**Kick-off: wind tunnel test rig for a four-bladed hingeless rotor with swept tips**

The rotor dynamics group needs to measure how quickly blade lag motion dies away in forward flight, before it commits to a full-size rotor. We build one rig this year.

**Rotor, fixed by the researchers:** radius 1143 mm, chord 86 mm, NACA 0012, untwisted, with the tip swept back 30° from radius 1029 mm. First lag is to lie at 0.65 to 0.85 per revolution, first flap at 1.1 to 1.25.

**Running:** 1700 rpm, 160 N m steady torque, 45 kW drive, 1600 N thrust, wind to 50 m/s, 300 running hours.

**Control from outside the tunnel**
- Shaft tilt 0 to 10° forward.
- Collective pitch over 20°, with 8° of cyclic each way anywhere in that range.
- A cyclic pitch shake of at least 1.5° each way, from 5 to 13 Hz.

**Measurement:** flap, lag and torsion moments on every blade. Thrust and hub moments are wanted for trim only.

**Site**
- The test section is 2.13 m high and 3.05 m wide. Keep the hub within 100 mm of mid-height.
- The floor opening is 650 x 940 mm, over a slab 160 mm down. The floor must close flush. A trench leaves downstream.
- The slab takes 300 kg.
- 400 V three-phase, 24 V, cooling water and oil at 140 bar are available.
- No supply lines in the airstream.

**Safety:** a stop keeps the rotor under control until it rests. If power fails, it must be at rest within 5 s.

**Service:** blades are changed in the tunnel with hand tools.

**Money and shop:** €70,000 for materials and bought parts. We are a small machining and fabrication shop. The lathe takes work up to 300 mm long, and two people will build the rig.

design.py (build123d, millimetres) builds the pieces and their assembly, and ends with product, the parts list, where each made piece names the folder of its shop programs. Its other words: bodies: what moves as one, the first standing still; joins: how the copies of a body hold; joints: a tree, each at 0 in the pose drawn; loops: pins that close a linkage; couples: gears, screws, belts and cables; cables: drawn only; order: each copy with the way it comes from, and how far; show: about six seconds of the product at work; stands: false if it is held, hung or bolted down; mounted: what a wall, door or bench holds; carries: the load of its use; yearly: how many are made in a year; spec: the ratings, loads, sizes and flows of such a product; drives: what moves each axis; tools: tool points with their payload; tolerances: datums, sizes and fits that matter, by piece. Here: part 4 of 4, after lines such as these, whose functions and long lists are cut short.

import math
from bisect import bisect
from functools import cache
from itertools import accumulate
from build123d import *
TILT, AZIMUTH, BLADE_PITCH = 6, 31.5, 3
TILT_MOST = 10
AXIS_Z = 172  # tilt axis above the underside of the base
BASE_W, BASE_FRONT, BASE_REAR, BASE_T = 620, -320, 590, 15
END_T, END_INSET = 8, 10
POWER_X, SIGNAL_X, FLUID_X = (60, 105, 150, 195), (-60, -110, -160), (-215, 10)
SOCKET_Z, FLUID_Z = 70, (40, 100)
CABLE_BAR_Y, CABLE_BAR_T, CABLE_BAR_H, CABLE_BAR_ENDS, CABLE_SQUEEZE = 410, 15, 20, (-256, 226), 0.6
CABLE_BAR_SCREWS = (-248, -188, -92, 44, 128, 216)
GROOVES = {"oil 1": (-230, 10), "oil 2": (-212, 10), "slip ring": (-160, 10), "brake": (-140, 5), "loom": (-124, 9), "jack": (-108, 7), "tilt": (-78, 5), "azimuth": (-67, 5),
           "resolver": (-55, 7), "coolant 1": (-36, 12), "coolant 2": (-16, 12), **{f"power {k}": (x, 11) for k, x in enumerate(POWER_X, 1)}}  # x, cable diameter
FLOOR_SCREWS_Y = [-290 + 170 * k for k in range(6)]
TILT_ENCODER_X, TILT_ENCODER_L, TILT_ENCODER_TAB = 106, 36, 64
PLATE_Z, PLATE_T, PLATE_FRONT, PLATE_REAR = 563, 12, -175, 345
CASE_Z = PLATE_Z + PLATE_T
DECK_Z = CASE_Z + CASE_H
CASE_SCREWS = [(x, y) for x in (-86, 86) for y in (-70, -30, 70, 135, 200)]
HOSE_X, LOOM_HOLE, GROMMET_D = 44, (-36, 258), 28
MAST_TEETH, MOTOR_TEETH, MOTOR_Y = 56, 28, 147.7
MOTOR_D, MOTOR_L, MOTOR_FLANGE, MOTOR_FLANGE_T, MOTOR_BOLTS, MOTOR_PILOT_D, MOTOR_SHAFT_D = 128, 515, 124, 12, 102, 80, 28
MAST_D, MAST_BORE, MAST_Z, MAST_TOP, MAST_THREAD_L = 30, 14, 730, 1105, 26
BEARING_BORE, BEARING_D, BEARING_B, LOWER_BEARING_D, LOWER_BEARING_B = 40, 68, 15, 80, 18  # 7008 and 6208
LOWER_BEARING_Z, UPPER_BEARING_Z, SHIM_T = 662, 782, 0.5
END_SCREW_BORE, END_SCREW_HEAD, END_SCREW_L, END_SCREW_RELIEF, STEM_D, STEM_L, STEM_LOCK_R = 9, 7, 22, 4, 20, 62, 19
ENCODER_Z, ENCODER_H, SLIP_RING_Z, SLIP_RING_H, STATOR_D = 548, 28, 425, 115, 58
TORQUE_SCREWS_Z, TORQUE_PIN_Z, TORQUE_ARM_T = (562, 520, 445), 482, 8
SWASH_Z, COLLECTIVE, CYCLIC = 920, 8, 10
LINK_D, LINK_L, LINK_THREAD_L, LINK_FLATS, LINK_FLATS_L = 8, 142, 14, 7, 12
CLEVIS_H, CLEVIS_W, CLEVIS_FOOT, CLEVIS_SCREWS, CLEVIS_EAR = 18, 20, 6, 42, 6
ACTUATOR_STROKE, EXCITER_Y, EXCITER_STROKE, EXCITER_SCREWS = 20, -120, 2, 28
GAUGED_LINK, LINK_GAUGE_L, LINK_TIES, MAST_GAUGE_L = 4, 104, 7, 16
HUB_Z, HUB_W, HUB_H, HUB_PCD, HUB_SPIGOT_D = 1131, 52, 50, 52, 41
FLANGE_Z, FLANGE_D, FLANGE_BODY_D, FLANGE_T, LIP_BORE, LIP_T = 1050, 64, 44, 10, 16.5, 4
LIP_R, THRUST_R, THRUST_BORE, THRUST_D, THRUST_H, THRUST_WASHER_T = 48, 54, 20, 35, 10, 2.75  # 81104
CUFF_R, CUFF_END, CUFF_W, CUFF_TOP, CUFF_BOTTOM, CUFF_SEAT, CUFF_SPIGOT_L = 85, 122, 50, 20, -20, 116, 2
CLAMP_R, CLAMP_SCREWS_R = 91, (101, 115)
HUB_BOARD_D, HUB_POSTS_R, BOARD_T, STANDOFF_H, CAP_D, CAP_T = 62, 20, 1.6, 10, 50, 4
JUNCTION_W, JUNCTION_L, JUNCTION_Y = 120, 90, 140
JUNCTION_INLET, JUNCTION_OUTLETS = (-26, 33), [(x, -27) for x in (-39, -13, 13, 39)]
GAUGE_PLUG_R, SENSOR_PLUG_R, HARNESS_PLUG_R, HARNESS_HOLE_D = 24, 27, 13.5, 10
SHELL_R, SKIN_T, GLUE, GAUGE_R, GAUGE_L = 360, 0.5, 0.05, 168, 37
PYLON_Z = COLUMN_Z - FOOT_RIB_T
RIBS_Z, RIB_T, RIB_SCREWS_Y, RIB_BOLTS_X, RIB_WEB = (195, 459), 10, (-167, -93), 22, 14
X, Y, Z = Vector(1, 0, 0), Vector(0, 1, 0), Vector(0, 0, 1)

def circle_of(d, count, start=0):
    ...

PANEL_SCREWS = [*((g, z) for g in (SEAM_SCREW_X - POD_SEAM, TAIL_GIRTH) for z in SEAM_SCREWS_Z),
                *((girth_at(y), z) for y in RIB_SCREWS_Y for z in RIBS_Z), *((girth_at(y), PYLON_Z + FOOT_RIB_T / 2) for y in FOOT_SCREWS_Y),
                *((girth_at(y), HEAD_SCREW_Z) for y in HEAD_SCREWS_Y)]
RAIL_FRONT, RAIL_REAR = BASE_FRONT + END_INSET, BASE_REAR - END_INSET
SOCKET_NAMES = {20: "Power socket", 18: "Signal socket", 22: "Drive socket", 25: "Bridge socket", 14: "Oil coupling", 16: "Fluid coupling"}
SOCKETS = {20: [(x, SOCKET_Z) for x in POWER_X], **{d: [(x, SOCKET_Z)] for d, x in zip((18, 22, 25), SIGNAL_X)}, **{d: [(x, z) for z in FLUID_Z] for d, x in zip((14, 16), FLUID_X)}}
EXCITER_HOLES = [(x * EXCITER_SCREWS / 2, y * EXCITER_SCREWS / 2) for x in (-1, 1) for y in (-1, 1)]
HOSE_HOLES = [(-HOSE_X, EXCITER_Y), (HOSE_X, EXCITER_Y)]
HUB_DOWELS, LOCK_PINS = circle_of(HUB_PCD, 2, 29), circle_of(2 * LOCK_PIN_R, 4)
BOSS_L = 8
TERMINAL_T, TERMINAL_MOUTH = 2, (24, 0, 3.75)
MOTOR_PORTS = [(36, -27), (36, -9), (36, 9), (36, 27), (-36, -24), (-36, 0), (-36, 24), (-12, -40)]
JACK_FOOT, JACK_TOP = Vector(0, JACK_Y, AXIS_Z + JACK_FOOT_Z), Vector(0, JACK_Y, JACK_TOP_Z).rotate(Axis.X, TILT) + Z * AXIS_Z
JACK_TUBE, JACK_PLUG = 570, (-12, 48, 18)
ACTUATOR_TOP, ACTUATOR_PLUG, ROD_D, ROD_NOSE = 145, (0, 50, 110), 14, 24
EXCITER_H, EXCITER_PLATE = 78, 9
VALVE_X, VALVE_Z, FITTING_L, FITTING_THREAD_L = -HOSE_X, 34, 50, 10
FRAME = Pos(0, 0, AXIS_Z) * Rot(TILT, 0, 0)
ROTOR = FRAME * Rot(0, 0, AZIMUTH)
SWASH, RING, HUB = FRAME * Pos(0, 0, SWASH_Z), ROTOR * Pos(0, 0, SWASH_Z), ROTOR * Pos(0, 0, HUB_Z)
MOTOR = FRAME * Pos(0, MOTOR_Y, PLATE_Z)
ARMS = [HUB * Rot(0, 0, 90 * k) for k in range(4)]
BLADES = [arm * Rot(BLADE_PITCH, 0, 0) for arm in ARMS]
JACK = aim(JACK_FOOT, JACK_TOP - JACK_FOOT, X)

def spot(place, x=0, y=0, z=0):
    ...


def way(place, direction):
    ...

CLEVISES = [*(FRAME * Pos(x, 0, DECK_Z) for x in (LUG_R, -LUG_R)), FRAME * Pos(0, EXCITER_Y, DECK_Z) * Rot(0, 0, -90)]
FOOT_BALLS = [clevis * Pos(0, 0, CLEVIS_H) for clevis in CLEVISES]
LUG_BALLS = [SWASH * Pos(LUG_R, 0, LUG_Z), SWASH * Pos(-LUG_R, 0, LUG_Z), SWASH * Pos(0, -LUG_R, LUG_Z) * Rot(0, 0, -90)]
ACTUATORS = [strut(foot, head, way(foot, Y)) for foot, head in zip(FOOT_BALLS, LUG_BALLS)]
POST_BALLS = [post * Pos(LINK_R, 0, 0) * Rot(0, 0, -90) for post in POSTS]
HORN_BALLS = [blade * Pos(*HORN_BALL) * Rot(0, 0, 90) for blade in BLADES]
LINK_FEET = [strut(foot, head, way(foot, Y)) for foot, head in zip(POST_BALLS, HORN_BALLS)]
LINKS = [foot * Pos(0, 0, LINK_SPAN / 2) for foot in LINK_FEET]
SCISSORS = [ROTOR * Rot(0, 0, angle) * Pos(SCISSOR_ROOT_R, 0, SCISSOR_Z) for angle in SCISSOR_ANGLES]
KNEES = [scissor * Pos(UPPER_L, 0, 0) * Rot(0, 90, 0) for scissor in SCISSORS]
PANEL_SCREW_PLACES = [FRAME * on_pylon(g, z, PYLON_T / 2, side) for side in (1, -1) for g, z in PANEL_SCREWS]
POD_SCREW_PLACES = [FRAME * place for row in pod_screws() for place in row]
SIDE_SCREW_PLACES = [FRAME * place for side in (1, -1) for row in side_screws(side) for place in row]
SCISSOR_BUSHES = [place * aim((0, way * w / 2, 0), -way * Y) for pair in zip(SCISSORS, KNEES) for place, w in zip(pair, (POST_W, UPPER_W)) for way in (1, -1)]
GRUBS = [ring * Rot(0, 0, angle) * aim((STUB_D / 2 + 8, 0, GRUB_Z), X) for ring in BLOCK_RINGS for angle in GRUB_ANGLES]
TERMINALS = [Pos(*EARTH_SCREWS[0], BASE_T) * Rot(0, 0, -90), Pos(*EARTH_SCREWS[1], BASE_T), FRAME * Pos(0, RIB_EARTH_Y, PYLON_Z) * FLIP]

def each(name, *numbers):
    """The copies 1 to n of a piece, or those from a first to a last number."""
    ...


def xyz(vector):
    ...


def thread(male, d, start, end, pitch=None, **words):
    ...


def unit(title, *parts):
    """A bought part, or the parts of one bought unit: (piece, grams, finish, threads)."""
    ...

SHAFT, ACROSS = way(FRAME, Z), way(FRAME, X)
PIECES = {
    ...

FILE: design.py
    **unit("timing pulley 28-8M-50, one flange, steel, bore 28 with keyway", ("Motor pulley", 1150, "blackened steel")),
    **unit("timing pulley 56-8M-50, one flange, steel, bore 30 with keyway", ("Mast pulley", 3450, "blackened steel")),
    "Belt": {"bought": "timing belt 640-8M-50, carbon cord", "material": "rubber", "finish": "black rubber", "grams": 150},
    **unit("round-ended key 8 x 7 x 32, DIN 6885", ("Motor key", 13, "steel")), **unit("round-ended key 8 x 7 x 50, DIN 6885", ("Mast key", 21, "steel")),
    **unit("shaft end washer 8.4 x 40 x 8", ("Pulley washer", 75, "steel")), **unit("bearing shim 60 x 68 x 0.5, chosen to fit", ("Bearing shim", 3, "steel")),
    "Harness sleeve": {"bought": "nylon tubing 7 x 9, cut to length", "material": "PA6", "finish": "white plastic", "grams": 17},
    "Grommet": {"bought": "grommet for a 28 hole in 12 plate", "material": "rubber", "finish": "black rubber", "grams": 4},
    **unit("ball bearing 6208-2RS C3, 40 x 80 x 18", ("Lower bearing outer ring", 220, "steel"), ("Lower bearing inner ring", 150, "steel")),
    **unit("angular contact ball bearing 7008-2RS, 40 x 68 x 15, matched back to back, light preload", ("Angular bearing outer ring", 115, "steel"), ("Angular bearing inner ring", 80, "steel")),
    **unit("bearing lock nut KM8, M40 x 1.5, self-locking", ("Bearing nut", 85, "steel", thread(False, BEARING_BORE, 0, 9, 1.5))),
    **unit("hollow shaft encoder, bore 20, 1024 lines with index, 24 V 1 W",
           ("Azimuth encoder", 160, "black plastic", thread(False, 4, *[(0, y - STATOR_D / 2, TORQUE_SCREWS_Z[0] - ENCODER_Z) for y in (-2, 8)])),
           ("Azimuth encoder hub", 70, "steel", thread(False, 4, (16, 0, 3), (STEM_D / 2, 0, 3)))),
    **unit("slip ring, 48 ways, 2 A, 2500 rpm",
           ("Slip ring", 520, "aluminium", *[thread(False, 4, *[(0, y - STATOR_D / 2, z - SLIP_RING_Z) for y in (-2, 8)]) for z in TORQUE_SCREWS_Z[1:]]),
           ("Slip ring rotor", 330, "brass", thread(False, 4, (18, 0, SLIP_RING_H + 4), (STEM_D / 2, 0, SLIP_RING_H + 4)))),
    **unit("spiral retaining ring for a 38 shaft", ("Slider stop ring", 4, "steel")), **unit("spiral retaining ring for a 70 shaft", ("Inner retaining ring", 10, "steel")),
    **unit("spiral retaining ring for a 90 bore", ("Outer retaining ring", 13, "steel")),
    **unit("ball bearing 61814-2RS, 70 x 90 x 10", ("Swash bearing inner ring", 60, "steel"), ("Swash bearing outer ring", 80, "steel")),
    **unit("rod end M5, male, right-hand, bore 5, 4.2 kN", ("Lower rod end", 9, "steel", thread(True, 5, -13, -33)), ("Lower rod end ball", 4, "steel")),
    **unit("rod end M5, male, left-hand, bore 5, 4.2 kN", ("Upper rod end", 9, "steel", thread(True, 5, -13, -33, hand="left")), ("Upper rod end ball", 4, "steel")),
    **unit("rod end M6, male, right-hand, bore 6, 6 kN", ("Actuator rod end", 14, "steel", thread(True, 6, -14, -36)), ("Actuator rod end ball", 6, "steel")),
    **unit("spacer 5.1 x 7.5 x 2, steel", ("Link spacer", 0.4, "steel")), **unit("spacer 6.1 x 8.5 x 2, steel", ("Lug spacer", 0.5, "steel")),
    **unit("servo actuator 24 V 3.5 A, ball screw, 3 kN, stroke 40, with brake, absolute encoder and CAN driver",
           ("Actuator", 1150, "dark grey paint"), ("Actuator eye ball", 6, "steel"), ("Actuator rod", 130, "steel", thread(False, 6, 0, -16))),
    **unit("hydraulic servo cylinder 25/16 x 4, 140 bar, 4 kN, with spring-applied rod lock, position sensor and 24 V 1 A CAN servo and shut-off valves",
           ("Exciter", 1450, "blackened steel", *[thread(False, 5, (x, y, 0), (x, y, 16)) for x, y in EXCITER_HOLES],
            *[thread(False, 12, (x, 0, VALVE_Z), (x, 0, VALVE_Z + FITTING_THREAD_L + 3), 1.5) for x, _ in HOSE_HOLES]),
           ("Exciter rod", 160, "steel", *[thread(False, 5, (x, 0, 0), (x, 0, -EXCITER_PLATE)) for x in (-CLEVIS_SCREWS / 2, CLEVIS_SCREWS / 2)])),
    **unit("drawn cup needle bearing HK2518-RS, 25 x 32 x 18, sealed, 15.6 kN dynamic", ("Needle bearing", 29, "steel")),
    **unit("drawn cup needle bearing HK3016, 30 x 37 x 16, 16.5 kN dynamic", ("Outer needle bearing", 32, "steel")),
    **unit("cylindrical roller thrust bearing 81104, 20 x 35 x 10, 18.6 kN dynamic", ("Thrust bearing", 24, "steel"), ("Thrust bearing shaft ring", 13, "steel")),
    "Link gauge": {"bought": "strain gauge, full bridge of 350 ohm, 5 V, under a tied wrap", "material": "polyimide", "finish": "#b9ab98 plastic", "grams": 5},
    "Torque gauge": {"bought": "shear strain gauge, full bridge of 350 ohm, 5 V, under foil", "material": "polyimide", "finish": "aluminium", "grams": 2},
    "Strain gauges": {"bought": "strain gauge set, 3 full bridges of 350 ohm, 5 V, under a wrap", "material": "polyimide", "finish": "#d8c9a8 plastic", "grams": 3},
    "Standoff": {"bought": "board standoff M3 x 10 with stud, brass", "material": "brass", "finish": "brass", "grams": 2,
                 "threads": [thread(True, 3, 0, -6), thread(False, 3, STANDOFF_H, STANDOFF_H - 7)]},
    **unit("two-axis accelerometer 50 g, 5 V, M4 stud", ("Hub accelerometer", 12, "white plastic", thread(True, 4, 0, -CAP_T))),
}

BLADE_PIECES = ["Pitch housing", "Thrust bearing", "Cuff with horn", "Clamp plate", "Flexure", "Strain gauges", "Root fairing", "Upper blade shell", "Lower blade shell",
                "Upper blade core", "Lower blade core", "Nose weight", "Tip cap", "Trim screw", "Needle bearing", "Outer needle bearing", "Upper rod end ball", "Horn screw"]
BODIES = {
    "base": ["Base plate-1"],
    "pylon": [*(f"{name}-1" for name in ("Column", "Top plate", "Foot rib", "Jack lug", "Tilt encoder hub", "Belt case", "Motor", "Motor plate", "Tension screw", "Belt",
                                         "Spindle housing", "Lower bearing outer ring", "Azimuth encoder", "Slip ring", "Torque arm", "Torque pin", "Standpipe", "Guide pin",
                                         "Slider stop ring", "Bearing shim", "Hub set screw", "Exciter", "Junction board", "Nose bar", "Tail bar", "Right pylon panel", "Left pylon panel", "Nose keel", "Tail keel",
                                         "Pod frame", "Mid frame", "Tail frame", "Head rib", "Diaphragm", "Pulley lid", "Right pod half", "Left pod half")),
              *(copy for name in ("Trunnion", "Pillow block inner ring", "Belt cover", "Case dowel", "Hose fitting", "Angular bearing outer ring", "Actuator clevis", "Actuator eye ball", "Clevis bolt", "Nose rib",
                                  "Bar screw", "Nose keel screw", "Tail keel screw", "Tail frame screw") for copy in each(name, 2)),
              *(copy for name in ("Pillow block set screw", "Motor screw", "Exciter screw", "Clevis screw", "Rib screw", "Pod frame screw", "Mid frame screw", "Lid screw") for copy in each(name, 4)),
              *each("Grommet", 3), *each("Head rib screw", 5), *each("Side washer", len(SIDE_SCREW_PLACES)), *each("Side screw", len(SIDE_SCREW_PLACES)), "Jack bearing-2",
              *each("Trunnion screw", 12), *each("Case screw", len(CASE_SCREWS)), *each("Housing screw", 6), *each("Standpipe screw", 6), *each("Torque arm screw", 3),
              *each("Pivot nut", 4, 5), *each("Standoff", 9, 12), *each("Board screw", 5, 8), *each("Panel screw", 2 * len(PANEL_SCREWS)),
              *each("Pod washer", len(POD_SCREW_PLACES)), *each("Pod screw", len(POD_SCREW_PLACES)), *each("Cover screw", 8), "Earth terminal-3", "Earth washer-3", "Earth screw-3"],
    "jack": ["Tilt jack-1", "Jack bearing ball-1", "Jack bolt-1", "Jack nut-1"],
    "jack rod": ["Tilt jack rod-1", "Jack bearing ball-2", "Jack bolt-2", "Jack nut-2"],
    "motor rotor": ["Motor rotor-1", "Motor pulley-1", "Motor key-1", "Pulley washer-1", "Pulley screw-1"],
    "rotor": [*(f"{name}-1" for name in ("Mast", "Quill", "Bearing spacer", "Bearing nut", "Lower bearing inner ring", "Mast pulley", "Slip ring stem", "Azimuth encoder hub",
                                         "Slip ring rotor", "Stem lock screw", "Harness sleeve", "Scissor collar", "Hub flange", "Hub screw", "Hub centre", "Hub board", "Hub cap",
                                         "Hub accelerometer", "Torque gauge")),
              *each("Scissor bush", 2), *each("Scissor bush", 5, 6),
              *each("Angular bearing inner ring", 2), *each("Mast key", 2), *each("Hub set screw", 2, 3), *each("Collar screw", 2), *each("Hub dowel", 2), *each("Standoff", 8),
              *(copy for name in ("Hub bolt", "Pitch spindle", "Thrust bearing shaft ring", "Spindle cap", "Tie bolt", "Lock pin", "Board screw") for copy in each(name, 4))],
    "slider": ["Slider-1"],
    "gimbal": ["Gimbal ring-1", *each("Gimbal pin", 2)],
    "swashplate": ["Fixed swash ring-1", *each("Gimbal pin", 3, 4), "Swash bearing inner ring-1", "Swash spacer-1", "Inner retaining ring-1", *each("Actuator rod end ball", 3), *each("Lug spacer", 6),
                   *each("Lug bolt", 3), *each("Pivot nut", 3)],
    "rotating ring": ["Rotating swash ring-1", "Swash bearing outer ring-1", "Outer retaining ring-1", *each("Lower rod end ball", 6), *each("Link spacer", 6), *each("Link screw", 6)],
    "exciter": ["Exciter rod-1", "Actuator clevis-3", *each("Clevis screw", 5, 6), "Actuator eye ball-3", "Clevis bolt-3", "Pivot nut-6"],
}
JOINTS = [
    {"name": "tilt", "type": "hinge", "on": "base", "moves": "pylon", "at": [0, 0, AXIS_Z], "axis": [1, 0, 0], "range": [-TILT, TILT_MOST - TILT]},
    {"name": "jack pivot", "type": "hinge", "on": "base", "moves": "jack", "at": xyz(JACK_FOOT), "axis": [1, 0, 0], "range": [-7, 5]},
    {"name": "jack", "type": "slide", "on": "jack", "moves": "jack rod", "at": xyz(spot(JACK, z=JACK_TUBE)), "axis": xyz(way(JACK, Z)), "range": [-32, 21],
     "holds_by": ["Tilt jack-1", "Tilt jack rod-1"]},
    {"name": "spin", "type": "hinge", "on": "pylon", "moves": "rotor", "at": xyz(spot(FRAME, z=UPPER_BEARING_Z)), "axis": xyz(SHAFT)},
    {"name": "motor", "type": "hinge", "on": "pylon", "moves": "motor rotor", "at": xyz(spot(MOTOR)), "axis": xyz(SHAFT)},
    {"name": "collective", "type": "slide", "on": "pylon", "moves": "slider", "at": xyz(spot(SWASH)), "axis": xyz(SHAFT), "range": [-COLLECTIVE, COLLECTIVE],
     "after": {"longitudinal cyclic": 0, "lateral cyclic": 0, "exciter": 0}},
    {"name": "longitudinal cyclic", "type": "hinge", "on": "slider", "moves": "gimbal", "at": xyz(spot(SWASH)), "axis": xyz(ACROSS), "range": [-CYCLIC, CYCLIC],
     "after": {"collective": 0, "lateral cyclic": 0, "exciter": 0}},
    {"name": "lateral cyclic", "type": "hinge", "on": "gimbal", "moves": "swashplate", "at": xyz(spot(SWASH)), "axis": xyz(way(FRAME, Y)), "range": [-CYCLIC, CYCLIC],
     "after": {"collective": 0, "longitudinal cyclic": 0, "exciter": 0}},
    {"name": "ring spin", "type": "hinge", "on": "swashplate", "moves": "rotating ring", "at": xyz(spot(SWASH)), "axis": xyz(SHAFT)},
    {"name": "exciter", "type": "slide", "on": "pylon", "moves": "exciter", "at": xyz(spot(CLEVISES[2])), "axis": xyz(SHAFT), "range": [-EXCITER_STROKE, EXCITER_STROKE]},
]
LOOPS = [{"between": ["jack rod", "pylon"], "at": xyz(JACK_TOP), "axis": [1, 0, 0]}]
# The jack gives 6 kN on an arm of 0.29 m, and its own limit switches end the tilt. The motor gives 125 N m through the 2:1 belt, and is run 10 % over its speed only to prove a rotor.
# Its brake stops the rotor in 2 s, and holds it while blades are changed.
# Each swashplate actuator gives 3 kN and 20 mm/s, on an arm that is 57 mm at least; the gimbal bears all three against the slider's stops.
DRIVES = [
    {"joint": "tilt", "by": ["Tilt jack-1", "Tilt jack rod-1"], "rated": 1700, "peak": 2200, "speed": 1, "brake": True},
    {"joint": "collective", "by": ["Actuator-1", "Actuator rod-1"], "rated": 3000, "peak": 4500, "speed": 20, "brake": True, "with": "lateral cyclic"},
    {"joint": "lateral cyclic", "by": ["Actuator-2", "Actuator rod-2"], "rated": 160, "peak": 240, "speed": 14, "brake": True, "with": "collective"},
    {"joint": "longitudinal cyclic", "by": ["Actuator-3", "Actuator rod-3"], "rated": 160, "peak": 240, "speed": 14, "brake": True, "with": "collective"},
    {"joint": "spin", "by": ["Motor-1", "Motor rotor-1"], "rated": 250, "peak": 390, "speed": 10200, "brake": True},
    {"joint": "exciter", "by": ["Exciter-1", "Exciter rod-1"], "rated": 3000, "peak": 4000, "speed": 200, "brake": True},
]
for k, side in enumerate(("right", "left", "front"), 1):
    BODIES[f"{side} actuator"] = [f"Actuator-{k}"]
    BODIES[f"{side} actuator rod"] = [f"Actuator rod-{k}", f"Actuator lock nut-{k}", f"Actuator rod end-{k}"]
    place = ACTUATORS[k - 1]
    JOINTS += [{"name": f"{side} actuator foot", "type": "ball", "on": "exciter" if side == "front" else "pylon", "moves": f"{side} actuator", "at": xyz(spot(place)),
                "axis": xyz(way(place, Z)), "range": [-4, 4]},
               {"name": f"{side} actuator", "type": "slide", "on": f"{side} actuator", "moves": f"{side} actuator rod", "at": xyz(spot(place, z=ACTUATOR_TOP)),
                "axis": xyz(way(place, Z)), "range": [-ACTUATOR_STROKE, ACTUATOR_STROKE], "holds_by": [f"Actuator-{k}", f"Actuator rod-{k}"]}]
    LOOPS.append({"between": [f"{side} actuator rod", "swashplate"], "type": "ball", "at": xyz(spot(LUG_BALLS[k - 1]))})
for k, (scissor, knee) in enumerate(zip(SCISSORS, KNEES), 1):
    BODIES[f"upper scissor {k}"] = [f"Upper scissor-{k}", f"Scissor pin-{k}", *each("Scissor bush", 4 * k - 1, 4 * k)]
    BODIES[f"lower scissor {k}"] = [f"Lower scissor-{k}", f"Knee pin-{k}", f"Lower rod end-{k + 4}", f"Link lock nut-{k + 4}"]
    JOINTS += [{"name": f"scissor {k}", "type": "hinge", "on": "rotor", "moves": f"upper scissor {k}", "at": xyz(spot(scissor)), "axis": xyz(way(scissor, Y)), "range": [-30, 35]},
               {"name": f"knee {k}", "type": "hinge", "on": f"upper scissor {k}", "moves": f"lower scissor {k}", "at": xyz(spot(knee)), "axis": xyz(way(knee, Y)), "range": [-40, 27]}]
    LOOPS.append({"between": [f"lower scissor {k}", "rotating ring"], "type": "ball", "at": xyz(spot(POST_BALLS[k + 3]))})
for k, arm in enumerate(ARMS, 1):
    BODIES[f"blade {k}"] = [*(f"{name}-{k}" for name in BLADE_PIECES), f"Link spacer-{k + 6}",
                            *each("Cuff screw", 4 * k - 3, 4 * k), *each("Clamp washer", 2 * k + 7, 2 * k + 8),
                            *(copy for name in ("Clamp screw", "Clamp washer", "Clamp nut") for copy in each(name, 2 * k - 1, 2 * k))]
    BODIES[f"link {k}"] = [f"Pitch link-{k}", f"Lower rod end-{k}", f"Upper rod end-{k}", f"Link lock nut-{k}", f"Left-hand lock nut-{k}"]
    JOINTS += [{"name": f"pitch {k}", "type": "hinge", "on": "rotor", "moves": f"blade {k}", "at": xyz(spot(arm, THRUST_R)), "axis": xyz(way(arm, X)), "range": [-17, 21]},
               {"name": f"link {k}", "type": "ball", "on": "rotating ring", "moves": f"link {k}", "at": xyz(spot(LINK_FEET[k - 1])), "axis": xyz(way(LINK_FEET[k - 1], Z)), "range": [-12, 12]}]
    LOOPS.append({"between": [f"link {k}", f"blade {k}"], "type": "ball", "at": xyz(spot(HORN_BALLS[k - 1]))})
BODIES[f"link {GAUGED_LINK}"].append("Link gauge-1")  # this link stays as it is set, and the other three are tracked to it

JOINS = [
    *([copy, "Base plate-1", "weld"] for copy in (*each("Side rail", 2), "Front wall-1", "Connector panel-1", *each("Pedestal", 2), "Jack foot-1", *each("Floor bearer", 6))),
    *([f"Floor bearer-{k + 1}", f"Side rail-{k // 3 + 1}", "weld"] for k in range(6)),
    *([wall, rail, "weld"] for wall in ("Front wall-1", "Connector panel-1") for rail in each("Side rail", 2)),
    ["Top plate-1", "Column-1", "weld"], ["Foot rib-1", "Column-1", "weld"], ["Jack lug-1", "Top plate-1", "weld"], ["Diaphragm-1", "Column-1", "weld"],
    ["Jack bearing-1", "Jack foot-1", "press"], ["Jack bearing-2", "Jack lug-1", "press"], ["Torque gauge-1", "Mast-1", "glue"], ["Link gauge-1", f"Pitch link-{GAUGED_LINK}", "glue"],
    *([copy, "Top plate-1", "snap"] for copy in each("Grommet", 3)), *([f"Pillow block dowel-{k + 1}", f"Pedestal-{k // 2 + 1}", "press"] for k in range(4)),
    *([f"Scissor bush-{k + 1}", f"Upper scissor-{k // 4 + 1}" if k % 4 > 1 else "Scissor collar-1", "press"] for k in range(8)),
    ["Harness sleeve-1", "Hub screw-1", "glue"], ["Quill-1", "Mast-1", "press"], ["Guide pin-1", "Standpipe-1", "press"], ["Lower bearing inner ring-1", "Quill-1", "press"],
    ["Swash bearing inner ring-1", "Fixed swash ring-1", "press"], ["Swash bearing outer ring-1", "Rotating swash ring-1", "press"],
    ["Slider stop ring-1", "Standpipe-1", "snap"], ["Inner retaining ring-1", "Fixed swash ring-1", "snap"], ["Outer retaining ring-1", "Rotating swash ring-1", "snap"],
    *(join for k in (1, 2) for join in (
        [f"Case dowel-{k}", "Top plate-1", "press"], [f"Hub dowel-{k}", "Hub flange-1", "press"], [f"Angular bearing inner ring-{k}", "Quill-1", "press"],
        [f"Gimbal pin-{k}", "Gimbal ring-1", "press"], [f"Gimbal pin-{k + 2}", "Fixed swash ring-1", "press"],
        [f"Scissor pin-{k}", f"Upper scissor-{k}", "press"], [f"Knee pin-{k}", f"Lower scissor-{k}", "press"])),
    *(join for k in range(1, 5) for join in (
        [f"Needle bearing-{k}", f"Pitch housing-{k}", "press"], [f"Outer needle bearing-{k}", f"Pitch housing-{k}", "press"], [f"Lock pin-{k}", "Hub centre-1", "press"],
        [f"Strain gauges-{k}", f"Flexure-{k}", "glue"],
        [f"Root fairing-{k}", f"Flexure-{k}", "glue"], [f"Upper blade shell-{k}", f"Lower blade shell-{k}", "glue"], [f"Upper blade shell-{k}", f"Flexure-{k}", "glue"],
        [f"Lower blade shell-{k}", f"Flexure-{k}", "glue"], [f"Upper blade core-{k}", f"Upper blade shell-{k}", "glue"], [f"Lower blade core-{k}", f"Lower blade shell-{k}", "glue"],
        *([f"{name}-{k}", f"{side} blade shell-{k}", "glue"] for name in ("Nose weight", "Tip cap", "Root fairing") for side in ("Upper", "Lower")))),
]

# The hub's dowel holes are blind, so they are held to position; those of the belt case's dowels and of the clamp screws are reamed through their pieces at assembly
TOLERANCES = {
    **{name: {"datums": [[*circle_of(HUB_PCD, 1, -29)[0], face], [HUB_SPIGOT_D / 2, 0, face + 1]],
              "features": [{"at": xyz((x, y, face + inside)), "position": 0.02} for x, y in HUB_DOWELS]}
       for name, face, inside in (("Hub centre", -HUB_H / 2, 3), ("Hub flange", 0, -3))},
    "together": [["Belt case", "Top plate"], ["Cuff with horn", "Flexure"], ["Clamp plate", "Flexure"], ["Cuff with horn", "Clamp plate"]],
}


def put(copies, direction=None, travel=None):
    copies = [copies] if isinstance(copies, str) else copies
    return {"put": copies, "from": xyz(direction), "travel": travel} if direction else {"put": copies}


def by_path(copies, *moves):
    return {**put(copies), "path": [xyz(move) for move in moves]}


def group(name, steps, direction, travel):
    return [{"group": name, "steps": steps}, put(f"@{name}", direction, travel)]


def one_by_one(name, places, direction, travel, first=1):
    return [put(f"{name}-{k}", way(place, direction), travel) for k, place in enumerate(places, first)]


def bearing(name, k=1):
    return [f"{name} inner ring-{k}", f"{name} outer ring-{k}"]


def rod_end(end, k):
    return [f"{end} rod end-{k}", f"{end} rod end ball-{k}"]


def actuator_steps(k, side):
    along, bolt = way(ACTUATORS[k - 1], Z), way(FOOT_BALLS[k - 1], Y)
    steps = [put([f"Actuator-{k}", f"Actuator eye ball-{k}", f"Actuator rod-{k}"]), put(f"Actuator lock nut-{k}", along, 10), put(rod_end("Actuator", k), along, 25)]
    return [put(f"Actuator clevis-{k}", side, 140), by_path(each("Clevis screw", 2 * k - 1, 2 * k), SHAFT * 40, side * 140), *group(f"actuator {k}", steps, side, 150),
            put(f"Clevis bolt-{k}", bolt, 35), put(f"Pivot nut-{k + 3}", -bolt, 12)]


AFT, RADIAL = way(FRAME, Y), way(ROTOR, X)
JACK_BEARINGS = [[f"Jack bearing-{k}", f"Jack bearing ball-{k}"] for k in (1, 2)]
BASE_STEPS = [put("Base plate-1"), put(each("Side rail", 2), Z, 150), put(["Front wall-1", "Connector panel-1", *each("Pedestal", 2), "Jack foot-1", *each("Floor bearer", 6)], Z, 150),
              put(JACK_BEARINGS[0], X, 15), put([copy for d, name in SOCKET_NAMES.items() for copy in each(name, len(SOCKETS[d]))], Y, 45),
              *(put(each(f"Earth {name}", 2), Z, 15) for name in ("terminal", "washer", "screw")), put("Cable bar-1", Z, 150)]
SPINDLE_STEPS = [
    put("Mast-1"), put("Quill-1", -SHAFT, 120), put(bearing("Angular bearing", 2), -SHAFT, 240), put(bearing("Angular bearing", 1), -SHAFT, 220),
    put(["Bearing spacer-1", "Bearing shim-1"], -SHAFT, 210), put("Spindle housing-1", -SHAFT, 240), put(bearing("Lower bearing"), -SHAFT, 100), put("Bearing nut-1", -SHAFT, 80),
    put("Standpipe-1", SHAFT, 300), put([*each("Standpipe screw", 6), "Guide pin-1"], SHAFT, 30), put("Belt case-1", -SHAFT, 100), put(each("Housing screw", 6), SHAFT, 30),
    put("Mast key-1", RADIAL, 15), *group("belt", [put("Mast pulley-1"), put("Belt-1", SHAFT, 60)], -SHAFT, 90),
    put("Slip ring stem-1", -SHAFT, 50), put("Stem lock screw-1", -SHAFT, 15),
    put(["Azimuth encoder-1", "Azimuth encoder hub-1"], -SHAFT, 70),
    put(["Slip ring-1", "Slip ring rotor-1"], -SHAFT, 40), put(each("Hub set screw", 2, 3), RADIAL, 20), put("Torque arm-1", -AFT, 30), put(each("Torque arm screw", 3), -AFT, 20)]
PYLON_STEPS = [
    put("Column-1"), put("Diaphragm-1", -SHAFT, 110), put("Top plate-1", SHAFT, 30), put("Foot rib-1", -SHAFT, 30), put("Jack lug-1", AFT, 80), put(JACK_BEARINGS[1], X, 15),
    *(step for k, side in ((1, X), (2, -X)) for step in (put(f"Trunnion-{k}", side, 40), put(each("Trunnion screw", 6 * k - 5, 6 * k), side, 30))),
    *(put(f"Earth {name}-3", -SHAFT, 15) for name in ("terminal", "washer", "screw")),
    put(each("Grommet", 3), -SHAFT, 20), put(each("Case dowel", 2), SHAFT, 25), by_path(["Motor-1", "Motor rotor-1"], -SHAFT * 80, X * 180), put("Motor plate-1", SHAFT, 70),
    by_path(each("Motor screw", 2), -SHAFT * 45, -X * 100), by_path(each("Motor screw", 3, 4), -SHAFT * 45, X * 100), put("Motor key-1", X, 15),
    *group("spindle", SPINDLE_STEPS, SHAFT, 240), put(each("Case screw", len(CASE_SCREWS)), -SHAFT, 35),
    put("Motor pulley-1", SHAFT, 85), put("Pulley washer-1", SHAFT, 45), put("Pulley screw-1", SHAFT, 60), put("Pulley lid-1", SHAFT, 10), put(each("Lid screw", 4), SHAFT, 12),
    *(step for k, side in ((1, X), (2, -X)) for step in (put(f"Belt cover-{k}", side, 10), put(each("Cover screw", 4 * k - 3, 4 * k), side, 12))),
    put("Tension screw-1", AFT, 35), put("Torque pin-1", -AFT, 30), put("Pod frame-1", SHAFT, 100), put(each("Pod frame screw", 4), -AFT, 25),
    put("Mid frame-1", AFT, 30), put(each("Mid frame screw", 4), AFT, 25), put("Head rib-1", AFT, 90), put(each("Head rib screw", 4), -SHAFT, 30),
    put("Tail bar-1", AFT, 40), put("Head rib screw-5", SHAFT, 30),
    put(["Exciter-1", "Exciter rod-1"], -AFT, 80), put(each("Exciter screw", 4), -SHAFT, 30), put(each("Hose fitting", 2), -SHAFT, 65),
    *actuator_steps(1, X), *actuator_steps(2, -X), *actuator_steps(3, -AFT), put("Nose keel-1", X, 130), put("Tail keel-1", SHAFT, 120),
    put([*each("Nose keel screw", 2), *each("Tail keel screw", 2)], -SHAFT, 70), put("Tail frame-1", AFT, 20), put(each("Tail frame screw", 2), AFT, 25),
    put(["Tilt jack-1", "Tilt jack rod-1"], -way(JACK, Z), 620), put("Jack bolt-2", X, 60),
    put("Jack nut-2", -X, 25), put(each("Nose rib", 2), -AFT, 160), put(each("Rib screw", 4), -AFT, 30), put("Nose bar-1", -AFT, 30),
    put(each("Bar screw", 2), -SHAFT, 20), put("Right pylon panel-1", X, 200), put("Left pylon panel-1", -X, 200), *one_by_one("Panel screw", PANEL_SCREW_PLACES, Z, 12),
    put(["Tilt encoder-1", "Tilt encoder hub-1"], -X, 100), *(put([f"Pillow block-{k}", f"Pillow block inner ring-{k}"], side, 50) for k, side in ((1, X), (2, -X))),
    *(by_path(f"Pillow block set screw-{k}", way(grub, Z) * 6, (X if k > 2 else -X) * 5, way(grub, Z) * 40) for k, grub in enumerate(GRUBS, 1)),
    put("Hub set screw-1", SHAFT, 30)]

SWASHPLATE_STEPS = [
    put("Slider-1"), put("Gimbal ring-1", SHAFT, 20), put("Gimbal pin-1", X, 12), put("Gimbal pin-2", -X, 12), put("Fixed swash ring-1", SHAFT, 60),
    put("Gimbal pin-3", AFT, 12), put("Gimbal pin-4", -AFT, 12),
    *group("rotating ring", [put("Rotating swash ring-1"), put(bearing("Swash bearing"), -SHAFT, 20), put("Outer retaining ring-1", -SHAFT, 10)], SHAFT, 40),
    put("Swash spacer-1", SHAFT, 30), put("Inner retaining ring-1", SHAFT, 10)]
SCISSOR_STEPS = [put("Scissor collar-1"), *(step for k, (scissor, knee) in enumerate(zip(SCISSORS, KNEES), 1) for step in (
    *one_by_one("Scissor bush", SCISSOR_BUSHES[4 * k - 4:4 * k - 2], -Z, 10, 4 * k - 3), put(f"Upper scissor-{k}", way(scissor, X), 20), put(f"Scissor pin-{k}", way(scissor, Y), 30),
    *one_by_one("Scissor bush", SCISSOR_BUSHES[4 * k - 2:4 * k], -Z, 10, 4 * k - 1), put(f"Lower scissor-{k}", way(knee, X), 20),
    put(f"Knee pin-{k}", way(knee, Y), 40), put(f"Link lock nut-{k + 4}", way(knee, X), 10), put(rod_end("Lower", k + 4), way(knee, X), 25)))]


def lug_steps(k):
    lug = LUG_BALLS[k - 1]
    return [put(each("Lug spacer", 2 * k - 1, 2 * k), -SHAFT, 16), put(f"Lug bolt-{k}", way(lug, Y), 40), put(f"Pivot nut-{k}", -way(lug, Y), 14)]


def arm_steps(k):
    out, along = way(ARMS[k - 1], X), way(LINKS[k - 1], Z)
    housing = [put(f"Pitch housing-{k}"), put(f"Needle bearing-{k}", -out, 25), put([f"Thrust bearing-{k}", f"Thrust bearing shaft ring-{k}"], out, 35), put(f"Outer needle bearing-{k}", out, 25)]
    link = [put(f"Pitch link-{k}"), *([put("Link gauge-1", along, 130)] if k == GAUGED_LINK else []), put(f"Link lock nut-{k}", -along, 10), put(f"Left-hand lock nut-{k}", along, 10),
            put(rod_end("Lower", k), -along, 25), put(rod_end("Upper", k), along, 25)]
    cuff = [put(f"Cuff with horn-{k}"), put(f"Link spacer-{k + 6}", -out, 10), *group(f"link {k}", link, -out, 20), put(f"Horn screw-{k}", -out, 25)]
    return [put(f"Pitch spindle-{k}", out, 25), *group(f"housing {k}", housing, out, 55), put(f"Spindle cap-{k}", out, 25), put(f"Tie bolt-{k}", out, 80),
            put(f"Lock pin-{k}", SHAFT, 40), *group(f"cuff {k}", cuff, out, 80), put(each("Cuff screw", 4 * k - 3, 4 * k), out, 50)]


def blade_steps(k):
    out, up = way(BLADES[k - 1], X), way(BLADES[k - 1], Z)
    steps = [put(f"Flexure-{k}"), put(f"Strain gauges-{k}", out, 870), put(f"Root fairing-{k}", out, 800), put(f"Lower blade shell-{k}", -up, 15),
             *(put(f"{name}-{k}", up, 15) for name in ("Lower blade core", "Nose weight", "Tip cap", "Upper blade core", "Upper blade shell")), put(f"Trim screw-{k}", out, 15)]
    return [*group(f"blade {k}", steps, up, 40), put(f"Clamp plate-{k}", up, 20), put(each("Clamp washer", 2 * k - 1, 2 * k), up, 10), put(each("Clamp screw", 2 * k - 1, 2 * k), up, 60),
            put(each("Clamp washer", 2 * k + 7, 2 * k + 8), -up, 15), put(each("Clamp nut", 2 * k - 1, 2 * k), -up, 15)]


ORDER = [
    *BASE_STEPS, *group("pylon", PYLON_STEPS, Z, 150), put(each("Pillow block washer", 4), Z, 20), put(each("Pillow block bolt", 4), Z, 45), put(each("Pillow block dowel", 4), Z, 35),
    by_path("Tilt encoder screw-1", X * 25, -Y * 150, Z * 200), by_path("Jack bolt-1", X * 150, Z * 200), by_path("Jack nut-1", -X * 150, Z * 200),
    by_path("Cable bar-2", Z * 20, Y * 130, Z * 200), put(each("Cable bar washer", len(CABLE_BAR_SCREWS)), Z, 110), put(each("Cable bar screw", len(CABLE_BAR_SCREWS)), Z, 160),
    put(each("Standoff", 9, 12), SHAFT, 12), put("Junction board-1", SHAFT, 20), put(each("Board screw", 5, 8), SHAFT, 12),
    *group("swashplate", SWASHPLATE_STEPS, SHAFT, 270), put("Slider stop ring-1", SHAFT, 180), *(step for k in (1, 2, 3) for step in lug_steps(k)),
    *group("scissors", SCISSOR_STEPS, SHAFT, 210), put("Collar screw-1", RADIAL, 12), put("Collar screw-2", -RADIAL, 12),
    put("Torque gauge-1", SHAFT, 80), put("Mast key-2", RADIAL, 15), put("Hub flange-1", SHAFT, 65),
    put(["Hub screw-1", *each("Hub dowel", 2)], SHAFT, 30), put("Hub centre-1", SHAFT, 20), put(each("Hub bolt", 4), SHAFT, 65),
    put("Harness sleeve-1", SHAFT, 650), *(step for k in range(1, 5) for step in arm_steps(k)),
    *one_by_one("Link spacer", POST_BALLS, X, 120), *one_by_one("Link screw", POST_BALLS, Y, 20), put(each("Standoff", 4), SHAFT, 12), put("Hub board-1", SHAFT, 20),
    put(each("Standoff", 5, 8), SHAFT, 12), put("Hub cap-1", SHAFT, 20), put([*each("Board screw", 4), "Hub accelerometer-1"], SHAFT, 12),
    put("Right pod half-1", X, 150), put("Left pod half-1", -X, 150), *one_by_one("Pod washer", POD_SCREW_PLACES, Z, 10),
    *one_by_one("Pod screw", POD_SCREW_PLACES, Z, 16), *one_by_one("Side washer", SIDE_SCREW_PLACES, Z, 10), *one_by_one("Side screw", SIDE_SCREW_PLACES, Z, 16),
    by_path("Right floor panel-1", SHAFT * 80, X * 330), by_path("Left floor panel-1", SHAFT * 80, -X * 330),
    put(each("Floor screw", 2 * len(FLOOR_SCREWS_Y)), Z, 16), *(step for k in range(1, 5) for step in blade_steps(k))]


def via(body, place, point, direction):
    return [body, xyz(spot(place, *point)), xyz(way(place, direction).normalized())]


def in_pylon(point, direction):
    return via("pylon", FRAME, point, direction)


def in_base(point, direction):
    return via("base", Pos(), point, direction)


def to_panel(groove, x, z, shift=0):
    """The last stretch of a cable: through its groove in the cable bars, into the back of a socket."""
    return [*(in_base((GROOVES[groove][0], CABLE_BAR_Y + y, BASE_T + CABLE_BAR_H), Y) for y in (-12, 12)),
            in_base((x + shift, SOCKET_BACK - 10, BASE_T + z), Y), in_base((x + shift, SOCKET_BACK, BASE_T + z), Y)]


def to_junction(x, y, direction=-Z):
    return in_pylon((x, JUNCTION_Y + y, DECK_Z + STANDOFF_H + BOARD_T + 12), direction)


def cable(d, finish, *through):
    return {"d": d, "finish": finish, "through": list(through)}


SOCKET_BACK, PORT_Z, BLACK = RAIL_REAR - END_INSET - END_T - 14, PLATE_Z - MOTOR_L - 12, "black rubber"
BOARD_Z, EARTH = HUB_H / 2 + STANDOFF_H, "#7fae2a rubber"


def from_actuator(side, k):
    return via(f"{side} actuator", ACTUATORS[k], Vector(ACTUATOR_PLUG) + Y * BOSS_L, Y)


def up_to_board(arm):
    """A gauge lead's way past the hub's corner behind an arm, into the plug over that arm."""
    return [via("rotor", arm, (26, -26, -34), Z), via("rotor", arm, (26, -26, 10), Z), via("rotor", arm, (37, -10, BOARD_Z + 8), (0, 0.6, 1)),
            via("rotor", arm, (SENSOR_PLUG_R + 0.5, 0, BOARD_Z + 10), -Z), via("rotor", arm, (SENSOR_PLUG_R, 0, BOARD_Z + BOARD_T + 3), -Z)]


def from_motor(port):
    x, y = MOTOR_PORTS[port]
    return [in_pylon((x, MOTOR_Y + y, PORT_Z), -Z), in_pylon((x, MOTOR_Y + y, PYLON_Z - 6), -Z)]


# Supply rails; their sources and fuses, the safety relay and the stop buttons are in the cabinet outside the tunnel.
#   Inverter, 400 V, 80 A (125 A peak): motor, by three phases and earth of 25 mm2 from the power sockets. Earth leads of 16 mm2 go from the earth socket to the base
#       and from the base to the tilting frame, each on bare metal under a screw of its own.
#   24 V drives, 25 A, from the drive socket: tilt jack (8 A, reversed in the cabinet, with limit switches) and motor brake (1 A), each by its own cable; the junction board
#       (11.5 A on doubled pins, and CAN) by the loom. The board fuses the three actuators (3.5 A each, with driver, brake and encoder) and the exciter's valves (1 A).
#   24 V sensors, 1 A: motor resolver and thermistor, azimuth encoder and tilt encoder, each by its own cable to the signal socket.
#   5 V bridges, 0.25 A: twelve blade bridges, the link gauge, the mast's torque gauge and the accelerometer, by the bridge socket, the slip ring, the mast harness
#       and the hub board. Thrust and hub moments are worked out from the flap bridges. The harness's four plugs pass the sleeve sideways, one after another.
#   Coolant for the motor comes by the two fluid couplings, and oil at 140 bar for the exciter by the two oil couplings.
#   A stop button is of category 1: the exciter centres, and the inverter brakes the rotor while the actuators keep it trimmed. After 5 s the safety relay drops the inverter's enable
#       and the 24 V drive rail, as a power cut does at once: the motor's and the actuators' brakes close, the oil is shut off, the exciter's rod is locked and the jack locks itself.
CABLES = [
    *(cable(11, "orange rubber", *from_motor(3 - k), in_base((x - 4, 290 - 12 * k, 42), (0.1 * k, 1, 0)), *to_panel(f"power {k + 1}", x, SOCKET_Z)) for k, x in enumerate(POWER_X)),
    *(cable(12, "blue rubber", *from_motor(port), in_base((x, 280, 36), Y), *to_panel(groove, FLUID_X[1], z))
      for port, x, groove, z in ((6, -24, "coolant 2", FLUID_Z[0]), (5, -44, "coolant 1", FLUID_Z[1]))),
    cable(7, EARTH, in_base((POWER_X[3] - 6, SOCKET_BACK, BASE_T + SOCKET_Z + 4), (-0.4, -1, 0.1)), in_base((172, 440, 90), (0, -1, -0.5)), in_base((172, 425, 42), (0, 0.4, -1)),
          via("base", TERMINALS[0], TERMINAL_MOUTH, -X)),
    cable(7, EARTH, via("base", TERMINALS[1], TERMINAL_MOUTH, X), in_base((100, -64, 62), Z), via("pylon", TERMINALS[2], TERMINAL_MOUTH, -X)),
    cable(7, BLACK, *from_motor(4), in_base((-62, 250, 45), Y), *to_panel("resolver", SIGNAL_X[0], SOCKET_Z, 6)),
    cable(5, BLACK, *from_motor(7), in_base((-100, 230, 34), (-0.5, 1, 0)), in_base((-138, 330, 36), Y), *to_panel("brake", SIGNAL_X[1], SOCKET_Z + 6)),
    cable(5, BLACK, in_pylon((20.5, 20.5, ENCODER_Z + 6), (1, 1, 0)), in_pylon((42, 42, ENCODER_Z - 24), -Z), in_pylon((14, 20, 100), -Z), in_pylon((14, 20, PYLON_Z - 6), -Z),
          in_base((-80, 150, 60), (-0.3, 1, 0)), in_base((-76, 300, 40), Y), *to_panel("azimuth", SIGNAL_X[0], SOCKET_Z)),
    cable(5, BLACK, in_base((-TILT_ENCODER_X - 20, 20, AXIS_Z - 25), (0, 1, -1.3)), in_base((-TILT_ENCODER_X - 10, 130, 75), Y), in_base((-90, 300, 45), Y),
          *to_panel("tilt", SIGNAL_X[0], SOCKET_Z, -6)),
    cable(7, BLACK, via("jack", JACK, Vector(JACK_PLUG) - Z * BOSS_L, -Z), via("jack", JACK, (-66, 46, -24), (-1, 0.3, 0)), *to_panel("jack", SIGNAL_X[1], SOCKET_Z, 6)),
    cable(9, BLACK, to_junction(*JUNCTION_INLET, Z), in_pylon((-31, 215, DECK_Z + 69), Y), in_pylon((*LOOM_HOLE, DECK_Z + 26), -Z),
          in_pylon((*LOOM_HOLE, PLATE_Z - 20), -Z), in_pylon((*LOOM_HOLE, 110), -Z), in_pylon((-36, 212, -10), -Z), in_pylon((-36, 212, PYLON_Z - 6), -Z),
          in_base((-112, 310, 60), (-0.5, 1, -0.3)), *to_panel("loom", SIGNAL_X[1], SOCKET_Z, -4)),
    cable(10, BLACK, in_pylon((0, 0, SLIP_RING_Z), -Z), in_pylon((-8, 20, 100), -Z), in_pylon((-8, 20, PYLON_Z - 6), -Z), in_base((-110, 130, 40), (-0.5, 1, 0)),
          in_base((-155, 300, 38), Y), *to_panel("slip ring", SIGNAL_X[2], SOCKET_Z)),
    *(cable(10, BLACK, in_pylon((x, EXCITER_Y, CASE_Z + VALVE_Z - FITTING_L), -Z), in_pylon((0.6 * x, EXCITER_Y + y, RIBS_Z[1]), -Z),
            in_pylon((-26, EXCITER_Y + y, RIBS_Z[0]), -Z), in_pylon((-26, EXCITER_Y + y, PYLON_Z - 4), -Z), in_base((-150, -125 + 2 * y, 45), -X),
            in_base((-228 + y, -40, 45), Y), in_base((-228 + y, 300, 45), Y), *to_panel(groove, FLUID_X[0], z))
      for x, y, groove, z in zip((-HOSE_X, HOSE_X), (-6, 6), ("oil 1", "oil 2"), FLUID_Z)),
    *(cable(6, BLACK, from_actuator(side, k), in_pylon((1.2 * JUNCTION_OUTLETS[plug][0], 110, 755), (-0.01 * JUNCTION_OUTLETS[plug][0], 0.2, -1)), to_junction(*JUNCTION_OUTLETS[plug]))
      for k, side, plug in ((0, "right", 3), (1, "left", 0))),
    cable(6, BLACK, from_actuator("front", 2), in_pylon((81, -80, 778), (0, 1, -1)), in_pylon((57, -20, 762), (-0.2, 1, 0.1)), in_pylon((55, 25, 765), Y),
          in_pylon((24, 95, 750), (-0.4, 0.7, -0.8)), to_junction(*JUNCTION_OUTLETS[2])),
    cable(5, BLACK, in_pylon((VALVE_X, EXCITER_Y, CASE_Z + VALVE_Z + 30 + BOSS_L), Z), in_pylon((-52, -91, 700), (-0.1, 1, 0.9)), in_pylon((-55, -40, 745), (0, 1, 0.3)),
          in_pylon((-55, 25, 760), Y), in_pylon((-24, 95, 745), (0.4, 0.7, -0.8)), to_junction(*JUNCTION_OUTLETS[1])),
    cable(5, "white rubber", via("rotor", ROTOR, (0, 0, SLIP_RING_Z + 70), Z), via("rotor", HUB, (0, 0, BOARD_Z + BOARD_T + 1), Z)),
    cable(1.5, "white rubber", via(f"link {GAUGED_LINK}", LINKS[GAUGED_LINK - 1], (0, -LINK_D / 2 - 1, LINK_GAUGE_L / 2), (0, -0.2, 1)), *up_to_board(ARMS[GAUGED_LINK - 1])),
    cable(1.5, "white rubber", via("rotor", ARMS[2] * Rot(0, 0, -45), (MAST_D / 2 + 1, 0, FLANGE_Z - HUB_Z - 12), (1, 0, 0.6)),
          via("rotor", ARMS[2] * Rot(0, 0, -45), (FLANGE_BODY_D / 2 + 5, 0, FLANGE_Z - HUB_Z + 4), (0.3, 0, 1)), *up_to_board(ARMS[2])),
    cable(1.5, "white rubber", via("rotor", HUB, (8.5, 0, BOARD_Z + 26), X), via("rotor", HUB, (SENSOR_PLUG_R + 0.5, 0, BOARD_Z + 14), -Z),
          via("rotor", HUB, (SENSOR_PLUG_R, 0, BOARD_Z + BOARD_T + 3), -Z)),
    *(cable(2.5, "white rubber", via(f"blade {k}", blade, (GAUGE_R, 6, 7.5), -X), via(f"blade {k}", blade, (150, 6, 7.8), -X), via(f"blade {k}", blade, (CUFF_END - 4, 14, CUFF_TOP + 2), -X),
            via(f"blade {k}", blade, (CLAMP_R, 15, CUFF_TOP + 2), -X), via("rotor", arm, (48, 32, 36), (-1, 0.25, 0.25)),
            via("rotor", arm * Rot(0, 0, 45), (GAUGE_PLUG_R + 3, 0, BOARD_Z + BOARD_T + 2.2), -X)) for k, (arm, blade) in enumerate(zip(ARMS, BLADES), 1)),
]


def test_point(turns, tilt, collective, longitudinal, lateral, shake, seconds):
    return {"move": {"spin": 360 * turns, "tilt": tilt, "collective": collective, "longitudinal cyclic": longitudinal, "lateral cyclic": lateral, "exciter": shake},
            "seconds": seconds, "steady": True}


product = {
    "name": "Wind tunnel rig with a four-bladed hingeless swept-tip rotor",
    "yearly": 1,
    "pieces": PIECES,
    "bodies": BODIES,
    "joins": JOINS,
    "joints": JOINTS,
    "loops": LOOPS,
    "couples": [{"follows": "motor", "drive": "spin", "between": ["Motor pulley-1", "Mast pulley-1"], "belt": "Belt-1"}],
    "drives": DRIVES,
    "order": ORDER,
    "tolerances": TOLERANCES,
    "cables": CABLES,
    "tools": [{"on": "Hub centre-1", "at": xyz(spot(HUB)), "payload_kg": 160}],
    # At 1700 rpm each blade pulls with 10 kN; flap and lag are then 1.17 and 0.74 a turn, and a flexure sees 110 MPa, and 25 MPa more for each degree of flapping
    "carries": [{"on": ["Hub centre-1"], "newtons": 1600, "way": xyz(SHAFT)}, *({"on": [f"Flexure-{k}"], "newtons": 10000, "way": xyz(way(arm, X))} for k, arm in enumerate(ARMS, 1))],
    "show": [test_point(0.5, -TILT, 3, 0, 0, 0, 1.2), test_point(1, -TILT, -6, 0, 0, 0, 1), test_point(1.75, TILT_MOST - TILT, -3, 5, 0, 0, 1.5),
             test_point(2.15, TILT_MOST - TILT, -3, 3, -4, 0, 0.8), test_point(2.3, TILT_MOST - TILT, -3, 4, -4, -1.5, 0.3), test_point(2.45, TILT_MOST - TILT, -3, 2, -4, 1.5, 0.3),
             test_point(3, 0, 0, 0, 0, 0, 1.1)],
    "spec": {"grams": 240000,
             "volts": 400, "watts": 45000, "rpm": 1700, "size": [None, None, 1400],
             "loads": [{"joint": "spin", "newton_metres": 160}]},
    "stands": False,
    "mounted": ["Base plate-1"],
}
